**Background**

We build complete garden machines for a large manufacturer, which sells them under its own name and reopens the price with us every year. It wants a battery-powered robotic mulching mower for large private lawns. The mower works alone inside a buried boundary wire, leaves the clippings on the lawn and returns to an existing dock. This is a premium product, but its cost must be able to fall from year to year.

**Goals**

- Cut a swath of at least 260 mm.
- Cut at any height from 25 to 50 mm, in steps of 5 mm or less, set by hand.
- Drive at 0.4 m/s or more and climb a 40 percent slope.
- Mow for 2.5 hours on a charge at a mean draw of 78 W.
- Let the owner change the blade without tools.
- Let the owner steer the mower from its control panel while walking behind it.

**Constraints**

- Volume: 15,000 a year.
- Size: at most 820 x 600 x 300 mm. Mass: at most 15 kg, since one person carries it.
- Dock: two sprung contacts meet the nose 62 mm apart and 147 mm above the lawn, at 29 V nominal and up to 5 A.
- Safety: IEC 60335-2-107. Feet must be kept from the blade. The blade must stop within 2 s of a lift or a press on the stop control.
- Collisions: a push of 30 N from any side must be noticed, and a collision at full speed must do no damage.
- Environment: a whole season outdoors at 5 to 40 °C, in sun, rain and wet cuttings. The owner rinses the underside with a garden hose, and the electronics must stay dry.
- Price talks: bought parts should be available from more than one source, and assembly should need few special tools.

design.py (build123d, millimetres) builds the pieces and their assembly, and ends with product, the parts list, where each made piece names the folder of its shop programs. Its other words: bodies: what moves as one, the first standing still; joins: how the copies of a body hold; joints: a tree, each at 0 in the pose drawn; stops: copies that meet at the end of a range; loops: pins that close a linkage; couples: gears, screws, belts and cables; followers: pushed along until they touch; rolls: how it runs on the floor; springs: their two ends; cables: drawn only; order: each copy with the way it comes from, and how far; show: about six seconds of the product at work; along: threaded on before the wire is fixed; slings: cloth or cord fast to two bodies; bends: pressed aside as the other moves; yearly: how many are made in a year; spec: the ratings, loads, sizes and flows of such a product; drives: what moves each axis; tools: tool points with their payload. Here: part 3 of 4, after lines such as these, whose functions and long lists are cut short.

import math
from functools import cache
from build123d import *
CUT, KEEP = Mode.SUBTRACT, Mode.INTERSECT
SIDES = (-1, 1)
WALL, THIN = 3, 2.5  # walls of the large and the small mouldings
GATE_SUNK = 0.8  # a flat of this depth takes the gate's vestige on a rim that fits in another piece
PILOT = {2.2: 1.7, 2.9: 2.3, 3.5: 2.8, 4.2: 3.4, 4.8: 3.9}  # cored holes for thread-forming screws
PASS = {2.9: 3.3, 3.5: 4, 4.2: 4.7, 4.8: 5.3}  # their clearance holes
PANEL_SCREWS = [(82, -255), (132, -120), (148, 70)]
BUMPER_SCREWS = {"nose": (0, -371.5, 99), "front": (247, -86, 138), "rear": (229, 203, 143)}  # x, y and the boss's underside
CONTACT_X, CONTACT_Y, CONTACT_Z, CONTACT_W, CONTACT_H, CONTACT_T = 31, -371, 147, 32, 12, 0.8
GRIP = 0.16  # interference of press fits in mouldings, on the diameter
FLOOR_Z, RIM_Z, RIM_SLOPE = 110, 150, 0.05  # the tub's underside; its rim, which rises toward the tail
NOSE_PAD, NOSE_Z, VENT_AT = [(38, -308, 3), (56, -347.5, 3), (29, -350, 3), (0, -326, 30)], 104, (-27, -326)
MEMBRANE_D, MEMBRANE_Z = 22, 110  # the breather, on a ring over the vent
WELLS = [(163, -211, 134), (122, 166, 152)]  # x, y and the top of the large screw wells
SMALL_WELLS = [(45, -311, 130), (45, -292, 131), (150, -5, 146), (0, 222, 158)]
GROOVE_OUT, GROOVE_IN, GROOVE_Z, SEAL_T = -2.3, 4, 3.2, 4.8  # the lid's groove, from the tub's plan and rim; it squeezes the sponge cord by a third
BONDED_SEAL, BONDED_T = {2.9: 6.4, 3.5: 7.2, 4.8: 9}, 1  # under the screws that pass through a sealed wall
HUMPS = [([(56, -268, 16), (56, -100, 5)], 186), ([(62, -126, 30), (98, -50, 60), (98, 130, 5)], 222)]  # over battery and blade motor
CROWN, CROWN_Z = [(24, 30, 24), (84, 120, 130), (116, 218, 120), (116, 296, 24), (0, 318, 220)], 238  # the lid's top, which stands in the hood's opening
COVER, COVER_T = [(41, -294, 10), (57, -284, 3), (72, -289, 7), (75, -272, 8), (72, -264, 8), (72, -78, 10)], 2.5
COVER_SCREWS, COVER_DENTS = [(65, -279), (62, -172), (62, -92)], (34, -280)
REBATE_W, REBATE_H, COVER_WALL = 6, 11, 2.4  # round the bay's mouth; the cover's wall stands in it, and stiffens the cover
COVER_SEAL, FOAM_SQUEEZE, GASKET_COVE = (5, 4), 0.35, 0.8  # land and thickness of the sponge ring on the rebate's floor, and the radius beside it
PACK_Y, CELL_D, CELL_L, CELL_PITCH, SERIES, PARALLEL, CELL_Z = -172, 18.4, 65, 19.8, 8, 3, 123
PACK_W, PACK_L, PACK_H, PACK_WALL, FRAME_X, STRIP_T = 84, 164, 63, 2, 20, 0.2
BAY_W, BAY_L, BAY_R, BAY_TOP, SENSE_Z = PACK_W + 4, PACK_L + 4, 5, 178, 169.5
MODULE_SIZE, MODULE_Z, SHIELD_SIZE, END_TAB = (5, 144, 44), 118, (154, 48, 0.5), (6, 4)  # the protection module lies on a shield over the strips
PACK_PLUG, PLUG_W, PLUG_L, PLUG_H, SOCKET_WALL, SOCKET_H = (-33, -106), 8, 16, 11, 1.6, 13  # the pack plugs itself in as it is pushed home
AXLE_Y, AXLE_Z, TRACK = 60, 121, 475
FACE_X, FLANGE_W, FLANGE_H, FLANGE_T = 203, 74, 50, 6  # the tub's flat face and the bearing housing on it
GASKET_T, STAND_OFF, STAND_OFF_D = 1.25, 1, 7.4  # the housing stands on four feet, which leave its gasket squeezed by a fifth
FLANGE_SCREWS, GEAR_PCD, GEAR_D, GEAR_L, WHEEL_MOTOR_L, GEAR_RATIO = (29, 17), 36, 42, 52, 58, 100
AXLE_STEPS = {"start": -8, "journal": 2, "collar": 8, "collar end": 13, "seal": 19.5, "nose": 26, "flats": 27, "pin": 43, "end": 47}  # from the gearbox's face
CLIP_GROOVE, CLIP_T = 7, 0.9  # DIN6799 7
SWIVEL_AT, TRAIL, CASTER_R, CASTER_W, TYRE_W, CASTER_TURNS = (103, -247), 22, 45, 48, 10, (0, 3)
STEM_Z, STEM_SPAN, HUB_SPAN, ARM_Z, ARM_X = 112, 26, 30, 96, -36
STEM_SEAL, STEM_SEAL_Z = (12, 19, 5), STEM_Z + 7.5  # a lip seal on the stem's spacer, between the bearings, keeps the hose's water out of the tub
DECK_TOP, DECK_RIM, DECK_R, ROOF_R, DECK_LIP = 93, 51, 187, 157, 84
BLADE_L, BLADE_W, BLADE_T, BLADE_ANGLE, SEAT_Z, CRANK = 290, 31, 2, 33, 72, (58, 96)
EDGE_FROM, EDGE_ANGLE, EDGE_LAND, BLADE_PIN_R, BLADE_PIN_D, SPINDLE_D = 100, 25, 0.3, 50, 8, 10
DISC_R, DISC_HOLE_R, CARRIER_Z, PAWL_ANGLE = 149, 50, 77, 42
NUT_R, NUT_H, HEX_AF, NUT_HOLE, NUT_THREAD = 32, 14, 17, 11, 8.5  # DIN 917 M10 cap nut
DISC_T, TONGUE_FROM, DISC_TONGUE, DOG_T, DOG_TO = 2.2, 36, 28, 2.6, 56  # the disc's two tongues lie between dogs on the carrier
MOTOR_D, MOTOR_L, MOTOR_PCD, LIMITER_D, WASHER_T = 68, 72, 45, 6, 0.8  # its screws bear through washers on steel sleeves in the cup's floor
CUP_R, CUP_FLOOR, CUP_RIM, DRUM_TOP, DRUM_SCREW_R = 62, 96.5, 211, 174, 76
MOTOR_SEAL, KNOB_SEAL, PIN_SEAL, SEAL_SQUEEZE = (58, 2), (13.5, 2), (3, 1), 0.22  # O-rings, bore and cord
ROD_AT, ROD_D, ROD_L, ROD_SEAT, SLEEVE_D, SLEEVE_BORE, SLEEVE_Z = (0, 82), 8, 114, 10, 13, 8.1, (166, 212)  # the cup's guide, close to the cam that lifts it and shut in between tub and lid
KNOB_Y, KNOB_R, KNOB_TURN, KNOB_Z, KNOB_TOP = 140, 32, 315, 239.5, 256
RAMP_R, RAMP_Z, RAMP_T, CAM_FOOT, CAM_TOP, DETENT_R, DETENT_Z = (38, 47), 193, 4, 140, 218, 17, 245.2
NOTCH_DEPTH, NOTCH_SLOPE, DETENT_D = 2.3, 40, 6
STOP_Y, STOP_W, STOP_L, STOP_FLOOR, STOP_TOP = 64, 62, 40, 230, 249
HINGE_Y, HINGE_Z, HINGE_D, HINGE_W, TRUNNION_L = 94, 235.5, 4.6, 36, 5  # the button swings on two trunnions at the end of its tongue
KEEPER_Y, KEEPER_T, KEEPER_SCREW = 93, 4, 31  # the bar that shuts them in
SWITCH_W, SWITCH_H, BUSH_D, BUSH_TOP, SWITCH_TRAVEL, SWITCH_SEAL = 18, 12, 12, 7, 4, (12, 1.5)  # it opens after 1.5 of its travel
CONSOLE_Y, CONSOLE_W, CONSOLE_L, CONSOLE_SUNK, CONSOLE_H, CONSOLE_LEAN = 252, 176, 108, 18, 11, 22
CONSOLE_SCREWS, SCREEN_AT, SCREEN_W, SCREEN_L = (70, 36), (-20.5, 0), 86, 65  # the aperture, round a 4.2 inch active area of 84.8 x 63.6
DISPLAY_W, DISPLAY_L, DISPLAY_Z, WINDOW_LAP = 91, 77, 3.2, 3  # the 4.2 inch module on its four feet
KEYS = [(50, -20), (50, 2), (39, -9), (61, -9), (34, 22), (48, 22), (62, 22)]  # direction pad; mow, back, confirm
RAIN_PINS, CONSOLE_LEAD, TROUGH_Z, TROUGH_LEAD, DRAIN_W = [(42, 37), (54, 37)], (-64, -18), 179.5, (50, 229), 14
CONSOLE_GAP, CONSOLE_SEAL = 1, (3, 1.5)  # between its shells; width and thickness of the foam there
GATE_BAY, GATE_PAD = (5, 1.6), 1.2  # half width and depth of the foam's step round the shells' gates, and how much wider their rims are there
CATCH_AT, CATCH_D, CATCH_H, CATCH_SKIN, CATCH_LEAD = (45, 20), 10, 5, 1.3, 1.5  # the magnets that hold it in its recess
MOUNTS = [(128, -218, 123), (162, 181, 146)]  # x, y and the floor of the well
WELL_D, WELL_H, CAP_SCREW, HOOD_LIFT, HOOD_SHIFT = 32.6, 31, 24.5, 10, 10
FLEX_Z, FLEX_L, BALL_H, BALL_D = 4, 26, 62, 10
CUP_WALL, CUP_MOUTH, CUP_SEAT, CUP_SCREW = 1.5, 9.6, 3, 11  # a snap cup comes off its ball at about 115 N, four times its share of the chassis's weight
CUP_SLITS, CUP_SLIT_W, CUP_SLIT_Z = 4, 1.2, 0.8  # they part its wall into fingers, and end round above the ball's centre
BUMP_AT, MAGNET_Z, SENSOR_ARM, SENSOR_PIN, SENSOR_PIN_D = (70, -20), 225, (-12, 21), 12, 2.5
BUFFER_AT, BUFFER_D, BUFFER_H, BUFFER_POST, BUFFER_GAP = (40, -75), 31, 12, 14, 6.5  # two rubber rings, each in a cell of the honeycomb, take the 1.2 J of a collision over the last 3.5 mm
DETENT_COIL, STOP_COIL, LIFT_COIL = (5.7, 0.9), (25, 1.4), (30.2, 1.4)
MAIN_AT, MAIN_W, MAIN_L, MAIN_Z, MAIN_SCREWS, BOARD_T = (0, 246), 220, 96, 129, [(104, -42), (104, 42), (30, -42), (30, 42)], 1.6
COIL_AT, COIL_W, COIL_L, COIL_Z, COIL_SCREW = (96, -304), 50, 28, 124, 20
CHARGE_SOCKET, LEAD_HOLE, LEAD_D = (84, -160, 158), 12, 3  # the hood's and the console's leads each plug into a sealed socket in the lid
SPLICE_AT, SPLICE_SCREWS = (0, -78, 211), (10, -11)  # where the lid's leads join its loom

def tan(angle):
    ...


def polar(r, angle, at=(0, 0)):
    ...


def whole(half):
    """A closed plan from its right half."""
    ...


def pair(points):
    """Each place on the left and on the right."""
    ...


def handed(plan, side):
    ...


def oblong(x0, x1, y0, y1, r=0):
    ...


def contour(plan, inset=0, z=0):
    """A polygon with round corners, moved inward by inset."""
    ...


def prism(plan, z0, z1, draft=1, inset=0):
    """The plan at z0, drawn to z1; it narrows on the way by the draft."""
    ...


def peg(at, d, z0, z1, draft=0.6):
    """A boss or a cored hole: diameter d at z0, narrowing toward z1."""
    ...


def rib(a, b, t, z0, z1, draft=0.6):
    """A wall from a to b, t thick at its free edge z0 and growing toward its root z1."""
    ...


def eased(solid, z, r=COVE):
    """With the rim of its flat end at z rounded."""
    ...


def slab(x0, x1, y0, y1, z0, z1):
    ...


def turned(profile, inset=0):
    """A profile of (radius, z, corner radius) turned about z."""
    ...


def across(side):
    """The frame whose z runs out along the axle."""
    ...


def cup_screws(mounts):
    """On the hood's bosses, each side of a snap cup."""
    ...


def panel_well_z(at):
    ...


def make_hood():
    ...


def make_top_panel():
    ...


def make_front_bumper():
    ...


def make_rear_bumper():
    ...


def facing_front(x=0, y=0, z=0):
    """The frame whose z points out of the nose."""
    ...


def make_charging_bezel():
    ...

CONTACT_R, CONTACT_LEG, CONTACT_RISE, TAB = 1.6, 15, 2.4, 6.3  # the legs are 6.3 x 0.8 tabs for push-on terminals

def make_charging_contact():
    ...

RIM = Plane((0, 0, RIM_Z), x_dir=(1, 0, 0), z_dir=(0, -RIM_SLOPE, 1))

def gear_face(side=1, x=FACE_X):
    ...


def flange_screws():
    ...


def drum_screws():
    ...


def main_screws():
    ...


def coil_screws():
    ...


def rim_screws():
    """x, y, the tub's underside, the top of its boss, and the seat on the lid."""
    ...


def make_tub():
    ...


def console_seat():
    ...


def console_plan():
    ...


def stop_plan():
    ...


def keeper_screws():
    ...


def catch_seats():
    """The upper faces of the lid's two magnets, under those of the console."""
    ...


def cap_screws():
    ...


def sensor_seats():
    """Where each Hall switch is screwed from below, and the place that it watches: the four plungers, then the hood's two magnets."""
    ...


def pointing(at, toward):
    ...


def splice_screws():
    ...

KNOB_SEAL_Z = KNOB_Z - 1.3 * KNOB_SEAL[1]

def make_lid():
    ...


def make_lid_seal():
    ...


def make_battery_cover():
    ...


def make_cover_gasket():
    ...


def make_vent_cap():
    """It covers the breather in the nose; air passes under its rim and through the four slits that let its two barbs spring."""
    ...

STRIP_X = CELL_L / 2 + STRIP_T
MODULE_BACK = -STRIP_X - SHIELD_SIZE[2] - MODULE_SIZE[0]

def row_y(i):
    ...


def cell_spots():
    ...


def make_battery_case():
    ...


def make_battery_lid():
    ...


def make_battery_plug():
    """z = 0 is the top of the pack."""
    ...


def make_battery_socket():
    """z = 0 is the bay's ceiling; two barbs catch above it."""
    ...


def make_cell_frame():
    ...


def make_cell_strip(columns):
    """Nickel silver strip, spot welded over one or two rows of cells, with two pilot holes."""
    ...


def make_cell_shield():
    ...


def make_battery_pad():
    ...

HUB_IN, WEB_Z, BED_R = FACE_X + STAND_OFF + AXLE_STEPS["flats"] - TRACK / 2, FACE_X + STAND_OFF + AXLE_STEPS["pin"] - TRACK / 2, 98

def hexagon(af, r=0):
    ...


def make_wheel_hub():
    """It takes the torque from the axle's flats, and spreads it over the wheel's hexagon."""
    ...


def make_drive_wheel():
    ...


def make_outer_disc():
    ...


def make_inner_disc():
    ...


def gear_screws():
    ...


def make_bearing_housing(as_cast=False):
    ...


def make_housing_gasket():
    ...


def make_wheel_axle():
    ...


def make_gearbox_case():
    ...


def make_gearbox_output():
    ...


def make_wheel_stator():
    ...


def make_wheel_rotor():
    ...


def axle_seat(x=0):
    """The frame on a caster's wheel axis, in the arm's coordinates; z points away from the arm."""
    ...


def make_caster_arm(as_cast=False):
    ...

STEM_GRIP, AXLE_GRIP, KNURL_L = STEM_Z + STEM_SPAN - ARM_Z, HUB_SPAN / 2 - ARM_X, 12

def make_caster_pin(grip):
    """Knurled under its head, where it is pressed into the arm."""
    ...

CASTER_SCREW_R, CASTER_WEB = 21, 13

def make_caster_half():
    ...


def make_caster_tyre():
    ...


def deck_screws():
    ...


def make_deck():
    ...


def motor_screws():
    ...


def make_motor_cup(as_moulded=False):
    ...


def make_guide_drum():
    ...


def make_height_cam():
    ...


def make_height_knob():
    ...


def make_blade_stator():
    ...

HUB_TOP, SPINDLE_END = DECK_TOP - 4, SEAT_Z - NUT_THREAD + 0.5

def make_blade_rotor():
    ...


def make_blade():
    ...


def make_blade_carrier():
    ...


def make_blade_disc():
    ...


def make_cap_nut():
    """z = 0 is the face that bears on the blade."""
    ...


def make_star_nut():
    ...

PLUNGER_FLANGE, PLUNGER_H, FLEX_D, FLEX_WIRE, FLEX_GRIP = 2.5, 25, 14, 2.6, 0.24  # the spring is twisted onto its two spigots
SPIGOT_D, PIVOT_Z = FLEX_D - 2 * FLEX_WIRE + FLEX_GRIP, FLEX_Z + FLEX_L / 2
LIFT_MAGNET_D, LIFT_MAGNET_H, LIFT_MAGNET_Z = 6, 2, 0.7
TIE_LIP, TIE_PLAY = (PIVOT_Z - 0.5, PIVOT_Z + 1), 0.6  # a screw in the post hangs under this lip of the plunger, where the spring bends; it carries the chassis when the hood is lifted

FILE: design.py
def make_mount_plunger():
    spigot, pocket, seat, (low, high) = SPIGOT_D / 2, (LIFT_MAGNET_D - GRIP) / 2, LIFT_MAGNET_Z + LIFT_MAGNET_H, TIE_LIP
    with BuildPart() as plunger:
        add(turned([(pocket + 0.4, 0), (WELL_D / 2 - 0.3, 0), (WELL_D / 2 - 0.3, PLUNGER_FLANGE), (11.5, PLUNGER_FLANGE), (11.29, PLUNGER_H), (9.4, PLUNGER_H), (9.18, FLEX_Z), (spigot, FLEX_Z), (spigot, FLEX_Z + 6),
                    (3.95, FLEX_Z + 7), (3.85, high), (1.5, high), (1.5, low), (2.6, low), (2.73, seat), (pocket, seat), (pocket, 0.5)]))
        add(slab(WELL_D / 2 - 0.3 - GATE_SUNK, WELL_D, -9, 9, 0, PLUNGER_FLANGE), mode=CUT)  # the flat for the gate
    return plunger.part


def make_mount_cap():
    top, stop = WELL_H + THIN, PLUNGER_FLANGE + HOOD_LIFT
    with BuildPart() as cap:
        add(prism([(0, -CAP_SCREW - 9, 5), (25, 0, 19), (0, CAP_SCREW + 9, 5), (-25, 0, 19)], WELL_H, top, 2))
        add(turned([(0, stop), (13, stop), (13.25, WELL_H), (14.2, WELL_H), (14.2, top + 4.5, 0.5), (0, top + 4.5)]))
        add([peg((0, 0), 23.6, stop, top + 5, 0.7), *(peg((0, s * CAP_SCREW), PASS[3.5], WELL_H, top, 0) for s in SIDES)], mode=CUT)
    return cap.part


def post_core():
    """The pilot hole of the tie screw."""
    return peg((0, 0), PILOT[2.2], FLEX_Z + FLEX_L - 7, FLEX_Z + FLEX_L + 4)


def make_ball_post():
    spigot, seat, flange = SPIGOT_D / 2, FLEX_Z + FLEX_L, FLEX_D / 2
    with BuildPart() as post:
        add(turned([(0, seat - 7), (spigot - 0.8, seat - 7), (spigot, seat - 6), (spigot, seat), (flange, seat), (flange, seat + 2), (3.6, seat + 3), (2.75, BALL_H - 12), (2.75, BALL_H - 8), (2.3, BALL_H - 4), (0, BALL_H - 4)]))
        with Locations((0, 0, BALL_H)):
            Sphere(BALL_D / 2)
        # Ball and shank are cored from both sides
        add([Plane.YZ.offset(s * 0.9) * core for s in SIDES for core in (peg((0, BALL_H), 3.6, s * 6, 0, 3), prism(oblong(-1.2, 1.2, seat + 5, BALL_H - 14, 1), s * 3, 0, 3))] + [post_core()], mode=CUT)
    return post.part


def make_snap_cup():
    """About the ball's centre. Its flange is screwed to the hood; below that its fingers spring over the ball."""
    r, mouth, under = BALL_D / 2 + CUP_WALL, CUP_MOUTH / 2, CUP_SEAT - CUP_WALL
    with BuildPart() as cup:
        add(turned([(0, r), (r - 0.1, r, 3.4), (r, under), (r - 0.1, -4), (mouth + 0.9, -4), (mouth, -2), (mouth, 0), (0, 0)]))
        with BuildSketch(Plane.XY.offset(under)):
            SlotCenterToCenter(2 * CUP_SCREW, 8)
            Circle(r + 2)
            with Locations(*pair([(CUP_SCREW, 0)])):
                Circle(PASS[2.9] / 2, mode=CUT)
        extrude(amount=CUP_WALL)
        Sphere(BALL_D / 2 + 0.03, mode=CUT)
        with PolarLocations(0, CUP_SLITS, 45):
            add(eased(rib((2, 0), (r + 2, 0), CUP_SLIT_W, CUP_SLIT_Z, -5), CUP_SLIT_Z, 0.5), mode=CUT)
    return cup.part


def folds(line, t):
    """The profile of a rubber sleeve t thick outside a line of (radius, z)."""
    return [*line, *((r + t, z) for r, z in reversed(line))]


def make_mount_bellows():
    z = WELL_H + THIN
    with BuildPart() as bellows:
        add(turned(folds([(13.85, z), (13.85, z + 4.5), (16, z + 6.5), (11.5, z + 9), (13, z + 11.5), (7.5, z + 14), (8.5, z + 16), (2.75, z + 18.5), (2.75, z + 20.5)], 1.2)))
    return bellows.part


CUFF_R, CUFF_T, CUFF_L, TIE_W = (CUP_R - 0.2, CUP_R + 4.3), 3, 5.3, 4.8


def make_deck_bellows():
    """Its cuffs sit on the cup and on the tub's collar, so the deck comes off without opening the seal."""
    (low, high), fold = CUFF_R, (FLOOR_Z - DECK_TOP - 2 * CUFF_L) / 4
    with BuildPart() as bellows:
        add(turned(folds([(low, DECK_TOP), *((r, DECK_TOP + CUFF_L + k * fold) for k, r in enumerate((low, high + 14, high, high + 14, high))), (high, FLOOR_Z)], CUFF_T)))
        add(peg((0, 0), 2 * (high + 1), FLOOR_Z, FLOOR_Z - 2, 45), mode=CUT)  # clear of the radius at the collar's root
    return bellows.part


def make_hall_switch():
    """Potted, with a flange: the screw is at the origin, the sensing end toward +x; a pin of the lid stands in the second hole."""
    reach = math.hypot(*SENSOR_ARM)
    with BuildPart() as switch:
        with BuildSketch():
            with Locations((reach / 2, 0)):
                RectangleRounded(reach + 9, 9, 2)
            Circle(PASS[2.9] / 2, mode=CUT)
            with Locations((SENSOR_PIN, 0)):
                Circle(SENSOR_PIN_D / 2 + 0.05, mode=CUT)
        extrude(amount=-3)
    return switch.part


# ---- Stop button: z = 0 is the floor of its well ----

BUTTON_RIM, BUTTON_ROOF, PLUNGER_TOP = HINGE_Z - STOP_FLOOR, STOP_TOP - STOP_FLOOR - THIN, 12
STOP_SWING = round(math.degrees(math.asin(BUTTON_RIM / (HINGE_Y - STOP_Y + STOP_L / 2))), 1)  # until its front edge lands on the well's floor, before the switch is at its end
SWITCH_GROOVE = SWITCH_SEAL[1] * (1 - SEAL_SQUEEZE)


def make_stop_button():
    hinge, reach = HINGE_Y - STOP_Y, STOP_COIL[0] / 2 - STOP_COIL[1] - 0.4
    with BuildPart() as button:
        add(prism(stop_plan(), BUTTON_RIM, BUTTON_ROOF + THIN, 3))
        fillet(button.edges().group_by(Axis.Z)[-1], 5)
        add(prism(oblong(-HINGE_W / 2, HINGE_W / 2, STOP_L / 2 - 3, hinge), BUTTON_RIM, CROWN_Z - STOP_FLOOR))
        add(Plane.YZ * peg((hinge, BUTTON_RIM), HINGE_D, -HINGE_W / 2 - TRUNNION_L, HINGE_W / 2 + TRUNNION_L, 0))
        room = prism(stop_plan(), BUTTON_RIM, BUTTON_ROOF, 3, 2.2)
        add(room.fillet(2.8, room.edges().group_by(Axis.Z)[-1]), mode=CUT)
        # A cross presses the switch and centres the spring
        add([rib(polar(-reach, a), polar(reach, a), 1.6, PLUNGER_TOP, BUTTON_ROOF + 1) for a in (0, 90)])
    return button.part


def make_stop_keeper():
    """It shuts the trunnions in, and the button's tongue rests against it."""
    with BuildPart() as keeper:
        add(prism(oblong(-KEEPER_SCREW - 6, KEEPER_SCREW + 6, -7, 7, 5), 0, KEEPER_T, 3))
        add([peg(p, PASS[3.5], KEEPER_T, 0, -0.6) for p in pair([(KEEPER_SCREW, 0)])], mode=CUT)
    return keeper.part


def make_stop_switch():
    """Two channels, both closed at rest. It goes in from below, with an O-ring in its shoulder; the nut goes on its M12 x 1 bush from above."""
    half, r = SWITCH_W / 2, BUSH_D / 2
    with BuildPart() as switch:
        add([prism(oblong(-half, half, -half, half, 1), -THIN, -THIN - SWITCH_H, 0), peg((0, 0), BUSH_D, -THIN, BUSH_TOP, 0)])
        add([turned(oblong(r, r + 1.9, -THIN - SWITCH_GROOVE, -THIN)), peg((0, 0), 7.1, 0, BUSH_TOP, 0), peg((0, 0), 9.1, 0, -2 - SWITCH_TRAVEL, 0)], mode=CUT)
    return switch.part


def make_stop_plunger():
    with BuildPart() as plunger:
        add(turned([(0, -2), (4.5, -2), (4.5, 0), (3.5, 0), (3.5, PLUNGER_TOP, 3), (0, PLUNGER_TOP)]))
    return plunger.part


# ---- Console: z = 0 is the joint of its shells and the top of its board ----

CONSOLE_WALL, PIN_SEAL_Z, CATCH_Z = 2.5, 1.8, CATCH_SKIN - CONSOLE_SUNK


def console_screws():
    return [(i * CONSOLE_SCREWS[0], j * CONSOLE_SCREWS[1]) for i in SIDES for j in SIDES]


def screen_plan():
    x, y = SCREEN_AT
    return oblong(x - SCREEN_W / 2, x + SCREEN_W / 2, y - SCREEN_L / 2, y + SCREEN_L / 2, 1)


def gate_pad(z):
    """It widens a shell's rim inward, from the joint to the level z."""
    half = GATE_BAY[0] + 2 * CONSOLE_SEAL[0]
    return prism(oblong(-half, half, CONSOLE_L / 2 - CONSOLE_WALL - GATE_PAD, CONSOLE_L), 0, z, -1)


def console_seal_edge(inset):
    x, y, (half, deep) = CONSOLE_W / 2 - inset, CONSOLE_L / 2 - inset, GATE_BAY
    return whole([(x, -y, 16 - inset), (x, y, 16 - inset), (half + inset / 2 + deep, y, 1), (half + inset / 2, y - deep, 1)])


def make_console_base():
    with BuildPart() as base:
        add(prism(console_plan(), -CONSOLE_GAP, -CONSOLE_SUNK, CONSOLE_LEAN, CONSOLE_GAP * tan(CONSOLE_LEAN)))
        add(eased(prism(console_plan(), 0, CONSOLE_WALL - CONSOLE_SUNK, CONSOLE_LEAN, 2.4), CONSOLE_WALL - CONSOLE_SUNK) - gate_pad(-CONSOLE_SUNK), mode=CUT)
        add([peg(p, 11.4, 1 - CONSOLE_SUNK, -BOARD_T, 2) for p in console_screws()] + [peg(p, CATCH_D + 3.6, 1 - CONSOLE_SUNK, CATCH_Z + CATCH_H, 1) for p in pair([CATCH_AT])])
        add([peg(p, CATCH_D + 0.1, CATCH_Z, CATCH_Z + CATCH_H, 0) for p in pair([CATCH_AT])], mode=CUT)
        add([h for p in console_screws() for h in (peg(p, 7.6, -CONSOLE_SUNK, -BOARD_T - THIN, 1.5), peg(p, PASS[2.9], -6, 0, 0))] + [peg(CONSOLE_LEAD, LEAD_HOLE, -CONSOLE_SUNK, 3 - CONSOLE_SUNK, 0)], mode=CUT)
    return base.part


def make_console_top():
    roof, (bore, cord) = CONSOLE_H - CONSOLE_WALL, PIN_SEAL
    with BuildPart() as top:
        add(prism(console_plan(), 0, CONSOLE_H, 8))
        fillet(top.edges().group_by(Axis.Z)[-1], 4)
        room = prism(console_plan(), 0, roof, 8, CONSOLE_WALL)
        add(room.fillet(1.8, room.edges().group_by(Axis.Z)[-1]) - gate_pad(CONSOLE_H), mode=CUT)
        add([peg(p, 6.4, 0, roof + 1, -1) for p in console_screws()] + [peg(p, 7.4, 0, roof + 1, -1) for p in RAIN_PINS])
        add([prism(screen_plan(), CONSOLE_H - 1, CONSOLE_H, 0, -WINDOW_LAP), prism(screen_plan(), roof, CONSOLE_H, 0), *(peg(k, 10.4, roof, CONSOLE_H, 0) for k in KEYS)], mode=CUT)
        add([peg(p, PILOT[2.9], 0, roof + 0.4) for p in console_screws()] + [peg(p, bore + 0.2, 0, CONSOLE_H, 0) + peg(p, bore + 2 * cord * (1 - SEAL_SQUEEZE), 0, PIN_SEAL_Z, 0) for p in RAIN_PINS], mode=CUT)
    return top.part

def make_console_gasket():
    land, t = CONSOLE_SEAL
    with BuildPart() as gasket:
        add(prism(console_seal_edge(0), 0, t, 0))
        add(prism(console_seal_edge(land), 0, t, 0), mode=CUT)
    return gasket.part


KEYPAD_NIP = 0.5
WINDOW = (SCREEN_W + 2 * WINDOW_LAP - 0.4, SCREEN_L + 2 * WINDOW_LAP - 0.4, WINDOW_LAP + 0.8)


def make_console_window():
    with BuildPart() as window:
        with BuildSketch():
            RectangleRounded(*WINDOW)
        extrude(amount=1)
    return window.part


def make_keypad():
    """Its rim is squeezed by a tenth between board and shell; a stem under each key reaches its switch."""
    roof = CONSOLE_H - CONSOLE_WALL
    plan = [(30, -28, 3), (69, -28, 3), (69, 30, 3), (26, 30, 3), (26, 14, 1), (30, 14, 1)]
    with BuildPart() as pad:
        add(prism(plan, roof + KEYPAD_NIP, -KEYPAD_NIP, -1))
        add([prism(plan, roof - 1, -KEYPAD_NIP, -1, 1.2), prism(plan, roof, roof + 1, -5, 1.2)], mode=CUT)
        add([peg(k, 10, roof, CONSOLE_H + 1.5, 3) for k in KEYS])
        add([peg(k, 7.4, roof - 1, CONSOLE_H, 3) for k in KEYS], mode=CUT)
        add([peg(k, 3.4, CONSOLE_H + 0.5, 5.25, 2) for k in KEYS])
    return pad.part


DISPLAY_HEADER = DISPLAY_L / 2 - 3


def make_display():
    with BuildPart() as display:
        add(slab(-DISPLAY_W / 2, DISPLAY_W / 2, -DISPLAY_L / 2, DISPLAY_L / 2, DISPLAY_Z, CONSOLE_H - CONSOLE_WALL))
        with GridLocations(DISPLAY_W - 16, DISPLAY_L - 6, 2, 2):
            add(peg((0, 0), 4, 0, DISPLAY_Z, 0))
        with Locations((0, DISPLAY_HEADER, DISPLAY_Z / 2)):
            Box(17.8, 2.5, DISPLAY_Z)  # its pin header
    return display.part


# ---- Boards ----

CONSOLE_BOARD = (2 * CONSOLE_SCREWS[0] + 12, 2 * CONSOLE_SCREWS[1] + 12)
WELL_HOLE = (0, SMALL_WELLS[3][1] - MAIN_AT[1], 17)


def board(size, screws, more=()):
    with BuildPart() as card:
        with BuildSketch():
            Rectangle(*size)
            for x, y, d in [*((x, y, 3.2) for x, y in screws), *more]:
                with Locations((x, y)):
                    Circle(d / 2, mode=CUT)
        extrude(amount=BOARD_T)
    return card.part


def make_main_board():
    return board((MAIN_W, MAIN_L), pair(MAIN_SCREWS), [WELL_HOLE])


def make_coil_board():
    return board((COIL_W, COIL_L), pair([(COIL_SCREW, 0)]))


def make_console_board():
    return board(CONSOLE_BOARD, console_screws())


# ---- Standard parts ----


@cache
def make_tapping_screw(d, length):
    head, high = 0.95 * d, 0.83 * d
    with BuildPart() as screw:
        add(turned([(0, -length), (0.1 * d, -length), (d / 2, 0.8 * d - length), (d / 2, 0), (head, 0), (head, 0.55 * high), (0.65 * head, high), (0, high)]))
        add(prism(hexagon(0.7 * d), high, 0.4 * high, 0), mode=CUT)
    return screw.part


@cache
def make_cap_screw(d, length, head, high, key):
    with BuildPart() as screw:
        add(turned([(0, -length), (0.4 * d, -length), (d / 2, 0.12 * d - length), (d / 2, 0), (head / 2, 0), (head / 2, high, 0.3 if high >= d else 0.9 * high), (0, high)]))
        add(prism(hexagon(key), high, 0.45 * high, 0), mode=CUT)
    return screw.part


@cache
def make_ring(bore, outside, width):
    with BuildPart() as ring:
        with BuildSketch():
            Circle(outside / 2)
            if bore:
                Circle(bore / 2, mode=CUT)
        extrude(amount=width)
    return ring.part


def make_spring(size, length):
    """A coil spring at its fitted length."""
    outer, wire = size
    return make_ring(outer - 2 * wire, outer, length)


def make_tie(cuff_r):
    return make_ring(2 * (cuff_r + CUFF_T - 0.4), 2 * (cuff_r + CUFF_T + 0.9), TIE_W)


def make_clip():
    with BuildPart() as clip:
        with BuildSketch():
            Circle(7)
            Circle(CLIP_GROOVE / 2, mode=CUT)
            Polygon((0, -2.9), (7, -3.6), (7, 3.6), (0, 2.9), align=None, mode=CUT)
        extrude(amount=CLIP_T)
    return clip.part


def make_cell():
    with BuildPart() as cell:
        add(turned([(0, 0), (CELL_D / 2, 0, 0.4), (CELL_D / 2, CELL_L - 1.2, 0.4), (3.3, CELL_L - 1.2), (3.3, CELL_L), (0, CELL_L)]))
    return cell.part


def make_grommet():
    """For a wall from z = 0 to THIN; it grips and seals one lead, whose plug passes the hole ahead of it."""
    r = LEAD_HOLE / 2
    with BuildPart() as grommet:
        add(turned([(LEAD_D / 2, -2), (r, -2), (r + 1.3, -0.6), (r + 1.3, 0), (r + 0.5, 0), (r + 0.5, THIN), (r + 2, THIN), (r + 2, THIN + 1.5, 0.8), (LEAD_D / 2, THIN + 1.5)]))
    return grommet.part


SOCKET_L, LEAD_OUT = 13, (18, 0, 6.5)


def barbs(r, z):
    """Two, which catch upward at that height."""
    return [Solid.extrude(Plane.XZ.offset(1) * Face(contour(handed([(r - 0.3, z), (r + 0.4, z), (r - 0.3, z - 2)], s))), (0, 2, 0)) for s in SIDES]


def make_lead_socket():
    """z = 0 is the top of the wall, on which its flange seals."""
    r = LEAD_HOLE / 2
    with BuildPart() as socket:
        add([turned([(0, -SOCKET_L), (r, -SOCKET_L), (r, 0), (r + 3, 0), (r + 3, 1.5), (4.2, 1.5), (4.2, -4.4), (4.7, -4.4), (4.7, -7), (4.2, -7), (4.2, -9), (0, -9)]), *barbs(r, -THIN - 0.05)])
    return socket.part


def make_lead_plug():
    """As it sits in its socket; the lead leaves toward +x."""
    with BuildPart() as plug:
        add([peg((0, 0), 8.3, -8.8, 1.5, 0), prism(oblong(-6, LEAD_OUT[0], -6, 6, 2), 1.5, 11.5, 0), *barbs(4.15, -4.45)])
    return plug.part


def make_loom_splice():
    with BuildPart() as splice:
        add([prism(oblong(-16, 16, -6, 6, 1), 0, -9, 0), prism(oblong(-15, 15, SPLICE_SCREWS[1] - 4.5, 0, 3), 0, -3, 0)])
        add([peg(p, PASS[2.9], 0, -3, 0) for p in pair([SPLICE_SCREWS])], mode=CUT)
    return splice.part


def make_guide_rod():
    with BuildPart() as rod:
        add(peg((0, 0), ROD_D, 0, ROD_L, 0))
        chamfer(rod.edges().filter_by(GeomType.CIRCLE), 0.6)
    return rod.part


def make_o_ring(bore, cord):
    with BuildPart() as ring:
        Torus((bore + cord) / 2, cord / 2)
    return ring.part


def make_ball(d):
    with BuildPart() as ball:
        Sphere(d / 2)
    return ball.part


def make_thin_nut():
    with BuildPart() as nut:
        add(prism(hexagon(18), 0, 6, 0))
        Hole(BUSH_D / 2)
    return nut.part


def make_protection_module():
    with BuildPart() as module:
        Box(*MODULE_SIZE, align=(Align.MIN, Align.CENTER, Align.MIN))
    return module.part


@cache
def make_outer_ring(inside, outside, width):
    """A ball bearing's outer ring with its balls and seals."""
    r, shield = outside / 2, (inside + 3 * outside) / 8 - 0.4
    with BuildPart() as ring:
        add(turned([(inside / 2 + 0.05, 0.3), (shield, 0.3), (shield, 0), (r, 0), (r, width), (shield, width), (shield, width - 0.3), (inside / 2 + 0.05, width - 0.3)]))
    return ring.part


# ---- Where the copies lie ----

FLIP = Rot(180, 0, 0)
GEARS = [gear_face(s, FACE_X + STAND_OFF).location for s in SIDES]
WHEELS = [across(s).offset(TRACK / 2).location for s in SIDES]
SWIVELS = [Pos(x, y) * Rot(0, 0, turn) for (x, y), turn in zip(pair([SWIVEL_AT]), CASTER_TURNS)]
ROLLERS = [swivel * axle_seat().location for swivel in SWIVELS]
WELL_FLOORS = [Pos(*m) for m in pair(MOUNTS)]
SPINDLE, KNOB, STOP, CONSOLE = Rot(0, 0, BLADE_ANGLE), Pos(0, KNOB_Y), Pos(0, STOP_Y, STOP_FLOOR), console_seat().location
LEAD_SOCKETS, CONSOLE_WAY = [Pos(*CHARGE_SOCKET), Pos(*TROUGH_LEAD, TROUGH_Z) * Rot(0, 0, 180)], CONSOLE * Pos(*CONSOLE_LEAD, -CONSOLE_SUNK)
PACK, ROW_Z = Pos(0, PACK_Y, FLOOR_Z), CELL_Z + CELL_PITCH
STEM_BEARINGS = [swivel * Pos(0, 0, z) for swivel in SWIVELS for z in (STEM_Z, STEM_Z + STEM_SPAN - 7)]
HUB_BEARINGS = [roller * Pos(0, 0, z) for roller in ROLLERS for z in (-HUB_SPAN / 2, HUB_SPAN / 2 - 7)]
AXLE_BEARINGS = [gear * Pos(0, 0, AXLE_STEPS[z]) for gear in GEARS for z in ("journal", "collar end")]
DETENT_BALL = (0, KNOB_Y + DETENT_R, DETENT_Z + NOTCH_DEPTH - DETENT_D / 2 * math.hypot(1, tan(NOTCH_SLOPE)))
DETENT_SEAT, STOP_SPRING_L, LIFT_SPRING_L = CAM_TOP + 6.5, BUTTON_ROOF, WELL_H - PLUNGER_FLANGE
DETENT_SPRING_L = round(DETENT_BALL[2] - 2.3 - DETENT_SEAT, 2)


def along_x(side, x, y, z):
    return Plane((x, y, z), x_dir=(0, side, 0), z_dir=(side, 0, 0)).location


if __name__ == "__main__":
    large_screw, screw, small_screw = make_tapping_screw(4.8, 16), make_tapping_screw(4.2, 13), make_tapping_screw(3.5, 13)
    board_screw, clip, magnet = make_tapping_screw(2.9, 9.5), make_clip(), make_ring(0, LIFT_MAGNET_D, LIFT_MAGNET_H)
    lead_socket, lead_plug, buffer = make_lead_socket(), make_lead_plug(), make_ring(BUFFER_POST - 1, BUFFER_D, BUFFER_H)
    caster_inner, caster_outer, axle_inner, axle_outer = make_ring(8, 12.5, 7), make_outer_ring(12.5, 22, 7), make_ring(12, 15.8, 6), make_outer_ring(15.8, 24, 6)
    cell, frame, link, end = make_cell(), make_cell_frame(), make_cell_strip(2), make_cell_strip(1)
    housing, gasket, axle, wheel, outer_disc, inner_disc = make_bearing_housing(), make_housing_gasket(), make_wheel_axle(), make_drive_wheel(), make_outer_disc(), make_inner_disc()
    gear_case, gear_output, wheel_stator, wheel_rotor = make_gearbox_case(), make_gearbox_output(), make_wheel_stator(), make_wheel_rotor()
    arm, stem_pin, axle_pin, half, tyre = make_caster_arm(), make_caster_pin(STEM_GRIP), make_caster_pin(AXLE_GRIP), make_caster_half(), make_caster_tyre()
    plunger, cap, post, cup, bellows, hall = make_mount_plunger(), make_mount_cap(), make_ball_post(), make_snap_cup(), make_mount_bellows(), make_hall_switch()
    coil_board, contact, hub, catch = make_coil_board(), make_charging_contact(), make_wheel_hub(), make_ring(0, CATCH_D, CATCH_H)
    bonded = {d: make_ring(d + 0.1, outside, BONDED_T) for d, outside in BONDED_SEAL.items()}
    assembly = Compound(children=[
        Pos() * make_tub(),  # Tub-1
        Pos() * make_lid(),  # Lid-1
        RIM.location * Pos(0, 0, GROOVE_Z - SEAL_T) * make_lid_seal(),  # Lid seal-1
        *[Pos(x, y, z - WALL) * FLIP * bonded[4.8] for x, y, z in pair(WELLS)],  # Well screw seal
        *[Pos(x, y, z - WALL) * FLIP * bonded[3.5] for x, y, z in pair(SMALL_WELLS)],  # Lid screw seal
        *[Pos(x, y, z - WALL - BONDED_T) * FLIP * large_screw for x, y, z in pair(WELLS)],  # Well screw
        *[Pos(x, y, z - WALL - BONDED_T) * FLIP * small_screw for x, y, z in pair(SMALL_WELLS)],  # Lid screw
        *[Pos(x, y, seat) * bonded[4.8] for x, y, _, _, seat in rim_screws()],  # Rim screw seal
        *[Pos(x, y, seat + BONDED_T) * make_tapping_screw(4.8, 25) for x, y, _, _, seat in rim_screws()],  # Rim screw
        Pos(*VENT_AT, MEMBRANE_Z) * make_ring(0, MEMBRANE_D, 0.3),  # Vent membrane-1
        Pos(*VENT_AT, NOSE_Z) * make_vent_cap(),  # Vent cap-1
        Pos() * make_battery_cover(),  # Battery cover-1
        PACK * Pos(0, 0, REBATE_H - COVER_SEAL[1]) * make_cover_gasket(),  # Cover gasket-1
        *[Pos(*p, FLOOR_Z - COVER_T) * FLIP * screw for p in pair(COVER_SCREWS)],  # Cover screw
        PACK * make_battery_case(),  # Battery case-1
        PACK * Pos(0, 0, PACK_H) * make_battery_lid(),  # Battery lid-1
        PACK * Pos(0, -5, PACK_H + PACK_WALL) * make_battery_pad(),  # Battery pad-1
        Pos(MODULE_BACK, PACK_Y, MODULE_Z) * make_protection_module(),  # Protection module-1
        along_x(-1, -STRIP_X, PACK_Y, MODULE_Z + MODULE_SIZE[2] / 2 - 1) * make_cell_shield(),  # Cell shield-1
        *[along_x(1, s * FRAME_X, PACK_Y, CELL_Z) * frame for s in SIDES],  # Cell frame
        *[along_x((-1) ** i, -(-1) ** i * CELL_L / 2, y, z) * cell for y, z, i in cell_spots()],  # Cell
        *[along_x((-1) ** i, (-1) ** i * CELL_L / 2, row_y(i + 0.5), ROW_Z) * link for i in range(SERIES - 1)],  # Link strip
        *[along_x(-1, -CELL_L / 2, row_y(i), ROW_Z) * end for i in (0, SERIES - 1)],  # End strip
        Pos(*PACK_PLUG, FLOOR_Z + PACK_H + PACK_WALL) * make_battery_plug(),  # Battery plug-1
        Pos(*PACK_PLUG, BAY_TOP) * make_battery_socket(),  # Battery socket-1
        CONSOLE_WAY * make_grommet(),  # Grommet-1
        *[place * lead_socket for place in LEAD_SOCKETS],  # Lead socket
        *[place * lead_plug for place in LEAD_SOCKETS],  # Lead plug
        Pos(*SPLICE_AT) * make_loom_splice(),  # Loom splice-1
        *[Pos(x, y, z - 3) * FLIP * board_screw for x, y, z in splice_screws()],  # Splice screw
        Pos(*MAIN_AT, MAIN_Z) * make_main_board(),  # Main board-1
        *[Pos(*p, COIL_Z) * coil_board for p in pair([COIL_AT])],  # Coil board
        *[Pos(*p, z + BOARD_T) * board_screw for spots, z in ((main_screws(), MAIN_Z), (coil_screws(), COIL_Z)) for p in spots],  # Board screw
        *[pointing(at, toward) * hall for at, toward in sensor_seats()],  # Hall switch
        *[Pos(*at) * Pos(0, 0, -3) * FLIP * board_screw for at, _ in sensor_seats()],  # Switch screw
        *[gear * housing for gear in GEARS],  # Bearing housing
        *[gear * Pos(0, 0, -(STAND_OFF + GASKET_T) / 2) * gasket for gear in GEARS],  # Housing gasket
        *[gear * Pos(*p, FLANGE_T) * make_tapping_screw(4.2, 16) for gear in GEARS for p in flange_screws()],  # Flange screw
        *[gear * Pos(*p, FLANGE_T) * make_cap_screw(3, 12, 5.5, 3, 2.5) for gear in GEARS for p in gear_screws()],  # Gearbox screw
        *[gear * gear_case for gear in GEARS],  # Gearbox case
        *[gear * gear_output for gear in GEARS],  # Gearbox output
        *[gear * Pos(0, 0, -GEAR_L) * wheel_stator for gear in GEARS],  # Wheel stator
        *[gear * Pos(0, 0, -GEAR_L) * wheel_rotor for gear in GEARS],  # Wheel rotor
        *[place * axle_inner for place in AXLE_BEARINGS],  # Axle inner ring
        *[place * axle_outer for place in AXLE_BEARINGS],  # Axle outer ring
        *[gear * Pos(0, 0, AXLE_STEPS["seal"]) * make_ring(12, 22, 5) for gear in GEARS],  # Axle seal
        *[gear * axle for gear in GEARS],  # Wheel axle
        *[gear * Pos(0, 0, AXLE_STEPS["pin"] + 0.05) * clip for gear in GEARS],  # Wheel clip
        *[place * Pos(0, 0, HUB_IN) * hub for place in WHEELS],  # Wheel hub
        *[place * wheel for place in WHEELS],  # Drive wheel
        *[place * outer_disc for place in WHEELS],  # Outer disc
        *[place * inner_disc for place in WHEELS],  # Inner disc
        *[swivel * arm for swivel in SWIVELS],  # Caster arm
        *[swivel * Pos(0, 0, ARM_Z) * stem_pin for swivel in SWIVELS],  # Stem pin
        *[roller * Pos(0, 0, ARM_X) * axle_pin for roller in ROLLERS],  # Caster axle
        *[swivel * Pos(0, 0, STEM_Z + STEM_SPAN + 0.05) * clip for swivel in SWIVELS],  # Stem clip
        *[roller * Pos(0, 0, HUB_SPAN / 2 + 0.05) * clip for roller in ROLLERS],  # Caster clip
        *[place * caster_inner for place in STEM_BEARINGS],  # Stem inner ring
        *[place * caster_outer for place in STEM_BEARINGS],  # Stem outer ring
        *[swivel * Pos(0, 0, STEM_Z + 7) * make_ring(8.2, 12, STEM_SPAN - 14) for swivel in SWIVELS],  # Stem spacer
        *[swivel * Pos(0, 0, STEM_SEAL_Z) * make_ring(*STEM_SEAL) for swivel in SWIVELS],  # Stem seal
        *[roller * Pos(0, 0, 7 - HUB_SPAN / 2) * make_ring(8.2, 12, HUB_SPAN - 14) for roller in ROLLERS],  # Hub spacer
        *[place * caster_inner for place in HUB_BEARINGS],  # Hub inner ring
        *[place * caster_outer for place in HUB_BEARINGS],  # Hub outer ring
        *[roller * turn * half for roller in ROLLERS for turn in (FLIP, Pos())],  # Caster half
        *[roller * tyre for roller in ROLLERS],  # Caster tyre
        *[roller * Pos(*polar(CASTER_SCREW_R, a), CASTER_WEB) * make_tapping_screw(2.9, 22) for roller in ROLLERS for a in (30, 150, 270)],  # Caster screw
        Pos() * make_guide_drum(),  # Guide drum-1
        Pos(*ROD_AT, FLOOR_Z + WALL) * make_guide_rod(),  # Guide rod-1
        *[Pos(*p, FLOOR_Z + 15 + WALL) * screw for p in drum_screws()],  # Drum screw
        Pos() * make_motor_cup(),  # Motor cup-1
        Pos(0, 0, CUP_FLOOR - MOTOR_SEAL[1] * (1 - SEAL_SQUEEZE) / 2) * make_o_ring(*MOTOR_SEAL),  # Motor seal-1
        Pos() * make_blade_stator(),  # Blade stator-1
        SPINDLE * make_blade_rotor(),  # Blade rotor-1
        Pos(0, 0, CUP_FLOOR + 2) * make_outer_ring(20, 32, 9),  # Lower motor bearing-1
        Pos(0, 0, CUP_FLOOR + MOTOR_L - 10) * make_outer_ring(12.5, 22, 7),  # Upper motor bearing-1
        *[Pos(*p, DECK_TOP) * make_ring(4.2, LIMITER_D, CUP_FLOOR - DECK_TOP) for p in motor_screws()],  # Motor sleeve
        *[Pos(*p, DECK_TOP - WASHER_T) * make_ring(4.3, 9, WASHER_T) for p in motor_screws()],  # Motor washer
        *[Pos(*p, DECK_TOP - WASHER_T) * FLIP * make_cap_screw(4, 12, 7, 4, 3) for p in motor_screws()],  # Motor screw
        Pos() * make_deck(),  # Deck-1
        Pos() * make_deck_bellows(),  # Deck bellows-1
        Pos(0, 0, DECK_TOP + (CUFF_L - TIE_W) / 2) * make_tie(CUFF_R[0]),  # Cup tie-1
        Pos(0, 0, FLOOR_Z - (CUFF_L + TIE_W) / 2) * make_tie(CUFF_R[1]),  # Collar tie-1
        *[Pos(*p, DECK_TOP - WALL) * FLIP * large_screw for p in deck_screws()],  # Deck screw
        SPINDLE * make_blade_carrier(),  # Blade carrier-1
        SPINDLE * make_blade_disc(),  # Blade disc-1
        *[SPINDLE * Pos(s * BLADE_PIN_R, 0, CARRIER_Z + DISC_T) * make_tapping_screw(3.5, 9.5) for s in SIDES],  # Disc screw
        SPINDLE * make_blade(),  # Blade-1
        Pos(0, 0, SEAT_Z) * make_cap_nut(),  # Cap nut-1
        Pos(0, 0, SEAT_Z) * make_star_nut(),  # Star nut-1
        KNOB * make_height_cam(),  # Height cam-1
        KNOB * Pos(0, 0, KNOB_SEAL_Z + KNOB_SEAL[1] / 2) * make_o_ring(*KNOB_SEAL),  # Knob seal-1
        KNOB * make_height_knob(),  # Height knob-1
        KNOB * Pos(0, 0, KNOB_TOP - 4.5) * make_tapping_screw(3.5, 9.5),  # Knob screw-1
        Pos(*DETENT_BALL) * make_ball(DETENT_D),  # Detent ball-1
        Pos(*DETENT_BALL[:2], DETENT_SEAT) * make_spring(DETENT_COIL, DETENT_SPRING_L),  # Detent spring-1
        STOP * make_stop_switch(),  # Stop switch-1
        STOP * make_stop_plunger(),  # Stop plunger-1
        STOP * Pos(0, 0, -THIN - SWITCH_GROOVE / 2) * make_o_ring(*SWITCH_SEAL),  # Switch seal-1
        STOP * make_thin_nut(),  # Switch nut-1
        STOP * make_spring(STOP_COIL, STOP_SPRING_L),  # Stop spring-1
        STOP * make_stop_button(),  # Stop button-1
        Pos(0, KEEPER_Y, CROWN_Z) * make_stop_keeper(),  # Stop keeper-1
        *[Pos(*p, CROWN_Z + KEEPER_T) * small_screw for p in keeper_screws()],  # Keeper screw
        CONSOLE * make_console_base(),  # Console base-1
        CONSOLE * Pos(0, 0, -CONSOLE_GAP) * make_console_gasket(),  # Console gasket-1
        *[CONSOLE * Pos(*p, CATCH_Z) * catch for p in pair([CATCH_AT])],  # Console magnet
        *[Pos(*p) * FLIP * catch for p in catch_seats()],  # Lid magnet
        CONSOLE * make_console_top(),  # Console top-1
        CONSOLE * Pos(0, 0, -BOARD_T) * make_console_board(),  # Console board-1
        CONSOLE * Pos(*SCREEN_AT) * make_display(),  # Display-1
        CONSOLE * Pos(*SCREEN_AT, CONSOLE_H - 1) * make_console_window(),  # Console window-1
        CONSOLE * make_keypad(),  # Keypad-1
        *[CONSOLE * Pos(*p) * make_ring(0, 3, 12) for p in RAIN_PINS],  # Rain pin
        *[CONSOLE * Pos(*p, PIN_SEAL_Z - PIN_SEAL[1] / 2) * make_o_ring(*PIN_SEAL) for p in RAIN_PINS],  # Rain pin seal
        *[CONSOLE * Pos(*p, -BOARD_T - THIN) * FLIP * bonded[2.9] for p in console_screws()],  # Console screw seal
        *[CONSOLE * Pos(*p, -BOARD_T - THIN - BONDED_T) * FLIP * make_tapping_screw(2.9, 11) for p in console_screws()],  # Console screw
        *[well * plunger for well in WELL_FLOORS],  # Mount plunger
        *[well * Pos(0, 0, LIFT_MAGNET_Z) * magnet for well in WELL_FLOORS],  # Lift magnet
        *[well * Pos(0, 0, PLUNGER_FLANGE) * make_spring(LIFT_COIL, LIFT_SPRING_L) for well in WELL_FLOORS],  # Lift spring
        *[well * Pos(0, 0, FLEX_Z) * make_spring((FLEX_D, FLEX_WIRE), FLEX_L) for well in WELL_FLOORS],  # Bending spring
        *[well * post for well in WELL_FLOORS],  # Ball post
        *[well * Pos(0, 0, TIE_LIP[0] - TIE_PLAY) * FLIP * make_tapping_screw(2.2, 16) for well in WELL_FLOORS],  # Tie screw
        *[well * cap for well in WELL_FLOORS],  # Mount cap
        *[Pos(x, y, z + THIN) * small_screw for x, y, z in cap_screws()],  # Cap screw
        *[well * bellows for well in WELL_FLOORS],  # Mount bellows
        *[well * Pos(0, 0, BALL_H) * cup for well in WELL_FLOORS],  # Snap cup
        *[Pos(x, y, z - CUP_WALL) * FLIP * board_screw for x, y, z in cup_screws(pair(MOUNTS))],  # Cup screw
        *[Pos(*p, HUMPS[1][1]) * buffer for p in pair([BUFFER_AT])],  # Buffer
        Pos() * make_hood(),  # Hood-1
        Pos() * make_top_panel(),  # Top panel-1
        *[Pos(*p, panel_well_z(p) - THIN) * FLIP * screw for p in pair(PANEL_SCREWS)],  # Panel screw
        *[Pos(*p, MAGNET_Z) * make_ring(0, 8, 3) for p in pair([BUMP_AT])],  # Hood magnet
        Pos() * make_front_bumper(),  # Front bumper-1
        Pos() * make_rear_bumper(),  # Rear bumper-1
        *[Pos(x, y, z - WALL) * FLIP * large_screw for x, y, z in pair(BUMPER_SCREWS.values())],  # Bumper screw
        Pos() * make_charging_bezel(),  # Charging bezel-1
        *[facing_front(s * CONTACT_X, CONTACT_Y - CONTACT_RISE, CONTACT_Z).location * contact for s in SIDES],  # Charging contact
    ])


# ---- The product ----

ORANGE, LIGHT, DARK, BLACK = "#f37a1f plastic", "#dcdddb plastic", "#4a4b4c plastic", "#262728 plastic"
UP, DOWN, X, Y = [0, 0, 1], [0, 0, -1], [1, 0, 0], [0, 1, 0]
NAMES = ("right", "left")
GEARMOTOR = "brushless motor 29 V 30 W with Hall sensors and planetary gearbox 42 mm, 100:1, 6 Nm rated and 12 Nm peak, socket output, leads from the end face"
BLADE_MOTOR = "brushless motor 29 V 185 W 4000 rpm with Hall sensors and a thermistor in its winding, on sealed bearings 6002 and 608"
STOP_SWITCH = "stop push switch IP67, two NC channels with gold contacts, 36 V 1 A, 4 mm travel, rear mounting M12 x 1"


def made(name, material, finish, **more):
    return {name: {"folder": name.lower().replace(" ", "_"), "material": material, "finish": finish, **more}}


def bought(name, what, finish=None, material=None, grams=None, **more):
    return {name: {"bought": what, **{k: v for k, v in (("finish", finish), ("material", material), ("grams", grams)) if v}, **more}}


def thread(male, d, pitch, at, z0, z1):
    return {"male": male, "d": d, "pitch": pitch, "from": [*at, z0], "to": [*at, z1]}


def copies(name, *numbers):
    return [f"{name}-{n}" for n in numbers]


def every(name, count, first=1):
    return copies(name, *range(first, first + count))


def each(n, *names):
    return [f"{name}-{n}" for name in names]


def put(what, way=None, travel=40):
    return {"put": [what] if isinstance(what, str) else what, **({"from": list(way), "travel": travel} if way else {})}


def group(name, *steps):
    return {"group": name, "steps": list(steps)}


def spot(place, x=0, y=0, z=0):
    return [round(v, 3) for v in (place * Pos(x, y, z)).position]


def heading(place, x=0, y=0, z=1):
    return [round(v, 5) for v in (place * Pos(x, y, z)).position - place.position]


pieces = {}

for entry in (
    made("Tub", "PP-GF30", DARK), made("Lid", "PP", LIGHT), made("Vent cap", "PP", DARK), made("Battery cover", "PP-GF30", DARK), made("Cover gasket", "foam", "black foam"),
    made("Battery case", "PC-ABS V0", BLACK), made("Battery lid", "PC-ABS V0", BLACK), made("Battery pad", "foam", "black foam"), made("Cell frame", "PC-ABS V0", LIGHT), made("Cell shield", "PC V0", BLACK),
    made("Link strip", "nickel silver", "nickel silver"), made("End strip", "nickel silver", "nickel silver"), made("Main board", "FR4", "green"), made("Coil board", "FR4", "green"), made("Console board", "FR4", "green"),
    made("Bearing housing", "aluminium A380", "aluminium"), made("Housing gasket", "rubber EPDM", "black rubber"), made("Wheel axle", "stainless steel 303", "stainless steel"),
    made("Wheel hub", "sintered stainless steel", "stainless steel"), made("Drive wheel", "PP", "#3c3d3e plastic"), made("Outer disc", "ASA", "#c4c6c4 plastic"), made("Inner disc", "ASA", "#c4c6c4 plastic"),
    made("Caster arm", "aluminium A380", "aluminium"), made("Stem pin", "stainless steel 304", "stainless steel"), made("Caster axle", "stainless steel 304", "stainless steel"),
    made("Caster half", "PA6", "#3c3d3e plastic"), made("Caster tyre", "TPE", "#555657 plastic"),
    made("Guide drum", "PP-GF30", BLACK), made("Motor cup", "PP-GF30", BLACK), made("Deck", "PP", DARK), made("Blade carrier", "PA6-GF30", DARK), made("Blade disc", "PP", "#565758 plastic"),
    made("Blade", "steel C45", "#565758 paint"), made("Star nut", "PA6-GF30", DARK), made("Height cam", "acetal (POM)", "white plastic"), made("Height knob", "ASA", "#2c3036 plastic"),
    made("Detent spring", "stainless steel 304", "stainless steel"), made("Stop spring", "stainless steel 304", "stainless steel"), made("Stop button", "ASA", "#d0281e plastic"), made("Stop keeper", "PA6-GF30", LIGHT),
    made("Console base", "PC-ABS", DARK), made("Console top", "ASA", DARK), made("Console gasket", "foam", "black foam"), made("Console window", "PC", "clear"), made("Keypad", "silicone", "light grey rubber"),
    made("Mount plunger", "acetal (POM)", BLACK), made("Mount cap", "PA6", BLACK), made("Ball post", "PA6-GF30", BLACK), made("Snap cup", "acetal (POM)", BLACK, flexible=True),
    made("Lift spring", "stainless steel 304", "stainless steel"), made("Bending spring", "stainless steel 304", "stainless steel"),
    made("Hood", "ASA", ORANGE), made("Top panel", "ASA", LIGHT), made("Front bumper", "PP", DARK), made("Rear bumper", "PP", DARK), made("Charging bezel", "ASA", "black plastic"),
    made("Charging contact", "phosphor bronze", "nickel"),
    bought("Well screw", "TAPPING 4.8x16", "blackened steel"), bought("Lid screw", "TAPPING 3.5x13", "blackened steel"), bought("Cover screw", "TAPPING 4.2x13"), bought("Board screw", "TAPPING 2.9x9.5"),
    bought("Switch screw", "TAPPING 2.9x9.5"), bought("Flange screw", "TAPPING 4.2x16"), bought("Gearbox screw", "ISO4762 M3x12"), bought("Caster screw", "TAPPING 2.9x22"), bought("Drum screw", "TAPPING 4.2x13"),
    bought("Motor screw", "ISO4762 M4x12"), bought("Motor washer", "ISO7089 M4"), bought("Deck screw", "TAPPING 4.8x16"), bought("Disc screw", "TAPPING 3.5x9.5", "blackened steel"), bought("Knob screw", "TAPPING 3.5x9.5", "blackened steel"),
    bought("Console screw", "TAPPING 2.9x11"), bought("Cap screw", "TAPPING 3.5x13"), bought("Panel screw", "TAPPING 4.2x13"), bought("Bumper screw", "TAPPING 4.8x16"),
    bought("Rim screw", "TAPPING 4.8x25"), bought("Keeper screw", "TAPPING 3.5x13"), bought("Splice screw", "TAPPING 2.9x9.5"), bought("Cup screw", "TAPPING 2.9x9.5"), bought("Tie screw", "TAPPING 2.2x16"),
    bought("Wheel clip", "DIN6799 7"), bought("Stem clip", "DIN6799 7"), bought("Caster clip", "DIN6799 7"), bought("Switch nut", "ISO4035 M12x1"), bought("Detent ball", "BALL 6"),
    bought("Rain pin", "solder pin 3 x 12, nickel-plated brass", "nickel", "brass C360", 0.7), bought("Guide rod", "ground shaft 8 h6 x 114, stainless", "stainless steel", "stainless steel 420", 44),
    *(bought(f"{kind} {ring} ring", f"ball bearing {size}-2RS", "steel", "bearing steel 100Cr6", grams) for kind, size in (("Axle", 6901), ("Stem", 608), ("Hub", 608)) for ring, grams in (("inner", 4), ("outer", 8))),
    bought("Motor seal", "ORING 58x2"), bought("Knob seal", "ORING 13.5x2"), bought("Rain pin seal", "ORING 3x1"), bought("Switch seal", "ORING 12x1.5"),
    bought("Lift magnet", "MAGNET 6x2"), bought("Hood magnet", "MAGNET 8x3"), bought("Console magnet", "MAGNET 10x5"), bought("Lid magnet", "MAGNET 10x5"),
    *(bought(f"{kind} screw seal", f"bonded sealing washer for a {d} screw, {BONDED_SEAL[d]} x {BONDED_T}", "blackened steel", "stainless steel 304", round(0.06 * d, 1)) for kind, d in (("Well", 4.8), ("Rim", 4.8), ("Lid", 3.5), ("Console", 2.9))),
    bought("Lid seal", "closed-cell EPDM sponge cord 5.5 x 4.8, joined to a ring", "black foam", "foam", 12), bought("Vent membrane", "watertight breather membrane 22, on PP fleece", "white plastic", "PP", 0.1),
    bought("Battery plug", "blind-mate battery plug, two poles, 30 A", "black plastic", "PA6", 5), bought("Battery socket", "blind-mate battery socket, two poles, 30 A, sealed, snap-in", "black plastic", "PA6", 6),
    bought("Stem spacer", "spacer sleeve 8.2 x 12 x 12, stainless, ground", "stainless steel", "stainless steel 304", 6), bought("Hub spacer", "spacer sleeve 8.2 x 12 x 16", "zinc steel", "steel", 8),
    bought("Axle seal", "shaft lip seal 12 x 22 x 5 NBR", "black rubber", "rubber NBR", 4), bought("Stem seal", "shaft lip seal 12 x 19 x 5 NBR", "black rubber", "rubber NBR", 3), bought("Motor sleeve", "spacer sleeve 4.2 x 6 x 3.5", "zinc steel", "steel", 0.4),
    bought("Buffer", "rubber buffer ring EPDM 70 Shore A, 13 x 31 x 12", "black rubber", "rubber EPDM", 9),
    bought("Lead socket", "panel socket IP67, four poles, 5 A, keyed, snap-in for a 12 mm hole, with gasket and lead", "black plastic", "PA6", 4),
    bought("Lead plug", "angled plug IP67, four poles, 5 A, keyed, latching, moulded on its lead", "black plastic", "PA6", 5), bought("Loom splice", "potted cable splice 32 x 12 x 9, flange mount", "black plastic", "PA6", 6),
    bought("Grommet", "sealing grommet EPDM with strain relief moulded on a 3 mm lead, 12 mm hole, 2.5 mm wall", "black rubber", "rubber EPDM", 1),
    bought("Mount bellows", "bellows EPDM 28 / 5.5 x 20", "black rubber", "rubber EPDM", 2), bought("Deck bellows", "bellows EPDM 124 / 133, 17 to 60 long", "black rubber", "rubber EPDM", 26),
    bought("Cell", "lithium-ion cell 18650, 3.6 V 2.5 Ah", "green plastic", "steel DC01", 44), bought("Protection module", "lithium protection module 8S 29 V 20 A with balancing, fuse and thermistor", "green plastic", "FR4", 45),
    bought("Hall switch", "Hall switch 5 V 5 mA, on at 15 mT and off at 12, potted, flange mount, with lead and plug", "black plastic", "PBT-GF30", 4),
    bought("Display", "LCD module 4.2 inch with backlight, 91 x 77, 5 V 0.3 W, SPI", "dark grey glass", "glass", 55),
    bought("Gearbox case", GEARMOTOR, "steel", "steel", 210, threads=[thread(False, 3, 0.5, p, 0, -7) for p in gear_screws()]), bought("Gearbox output", GEARMOTOR, "steel", "steel", 210),
    bought("Wheel stator", GEARMOTOR, "black paint", "steel", 310), bought("Wheel rotor", GEARMOTOR, "steel", "steel", 100),
    bought("Blade stator", BLADE_MOTOR, "black paint", "steel", 880, threads=[thread(False, 4, 0.7, p, CUP_FLOOR, CUP_FLOOR + 9) for p in motor_screws()]),
    bought("Blade rotor", BLADE_MOTOR, "steel", "stainless steel 420", 360, threads=[thread(True, SPINDLE_D, 1.5, (0, 0), SEAT_Z + BLADE_T, SPINDLE_END)]),
    bought("Lower motor bearing", BLADE_MOTOR, "steel", "steel", 30), bought("Upper motor bearing", BLADE_MOTOR, "steel", "steel", 12),
    bought("Cap nut", "hexagon cap nut DIN 917 M10, grooved as a moulding insert, stainless", "stainless steel", "stainless steel 304", 20, threads=[thread(False, SPINDLE_D, 1.5, (0, 0), 0, -NUT_THREAD)]),
    bought("Stop switch", STOP_SWITCH, "black plastic", "PBT-GF30", 8, threads=[thread(True, BUSH_D, 1, (0, 0), -1.5, BUSH_TOP)]), bought("Stop plunger", STOP_SWITCH, "black plastic", "PBT-GF30", 1),
    *(bought(f"{seat} tie", "cable tie 4.8 x 550", "black plastic", "PA6", 3.5, flexible=True) for seat in ("Cup", "Collar")),
):
    pieces |= entry

bodies = {
    "chassis": ["Tub-1"],
    "deck": ["Motor cup-1", "Blade stator-1", "Lower motor bearing-1", "Upper motor bearing-1", "Motor seal-1", "Deck-1", "Deck bellows-1", "Cup tie-1", "Collar tie-1", *every("Motor sleeve", 4), *every("Motor washer", 4),
             *every("Motor screw", 4), *every("Deck screw", 3)],
    "blade": ["Blade rotor-1", "Blade carrier-1", "Blade disc-1", "Blade-1", "Cap nut-1", "Star nut-1", *every("Disc screw", 2)],
    "knob": ["Height cam-1", "Height knob-1", "Knob screw-1"],
    "detent": ["Detent ball-1"],
    "stop button": ["Stop button-1"],
    "stop plunger": ["Stop plunger-1"],
    "console": [*each(1, "Console base", "Console gasket", "Console top", "Console board", "Display", "Console window", "Keypad", "Grommet"), *every("Rain pin", 2), *every("Rain pin seal", 2),
                *every("Console magnet", 2), *every("Console screw", 4), *every("Console screw seal", 4)],
    "plungers": [*every("Mount plunger", 4), *every("Lift magnet", 4), *every("Bending spring", 4)],
    **{f"post {n}": each(n, "Ball post", "Tie screw") for n in range(1, 5)},
    "hood": [*each(1, "Hood", "Top panel", "Front bumper", "Rear bumper", "Charging bezel"), *every("Snap cup", 4), *every("Cup screw", 8), *every("Panel screw", 6), *every("Hood magnet", 2),
             *every("Bumper screw", 5), *every("Charging contact", 2)],
}
LEAN = round(math.degrees(math.asin(HOOD_SHIFT / (BALL_H - PIVOT_Z))), 1)
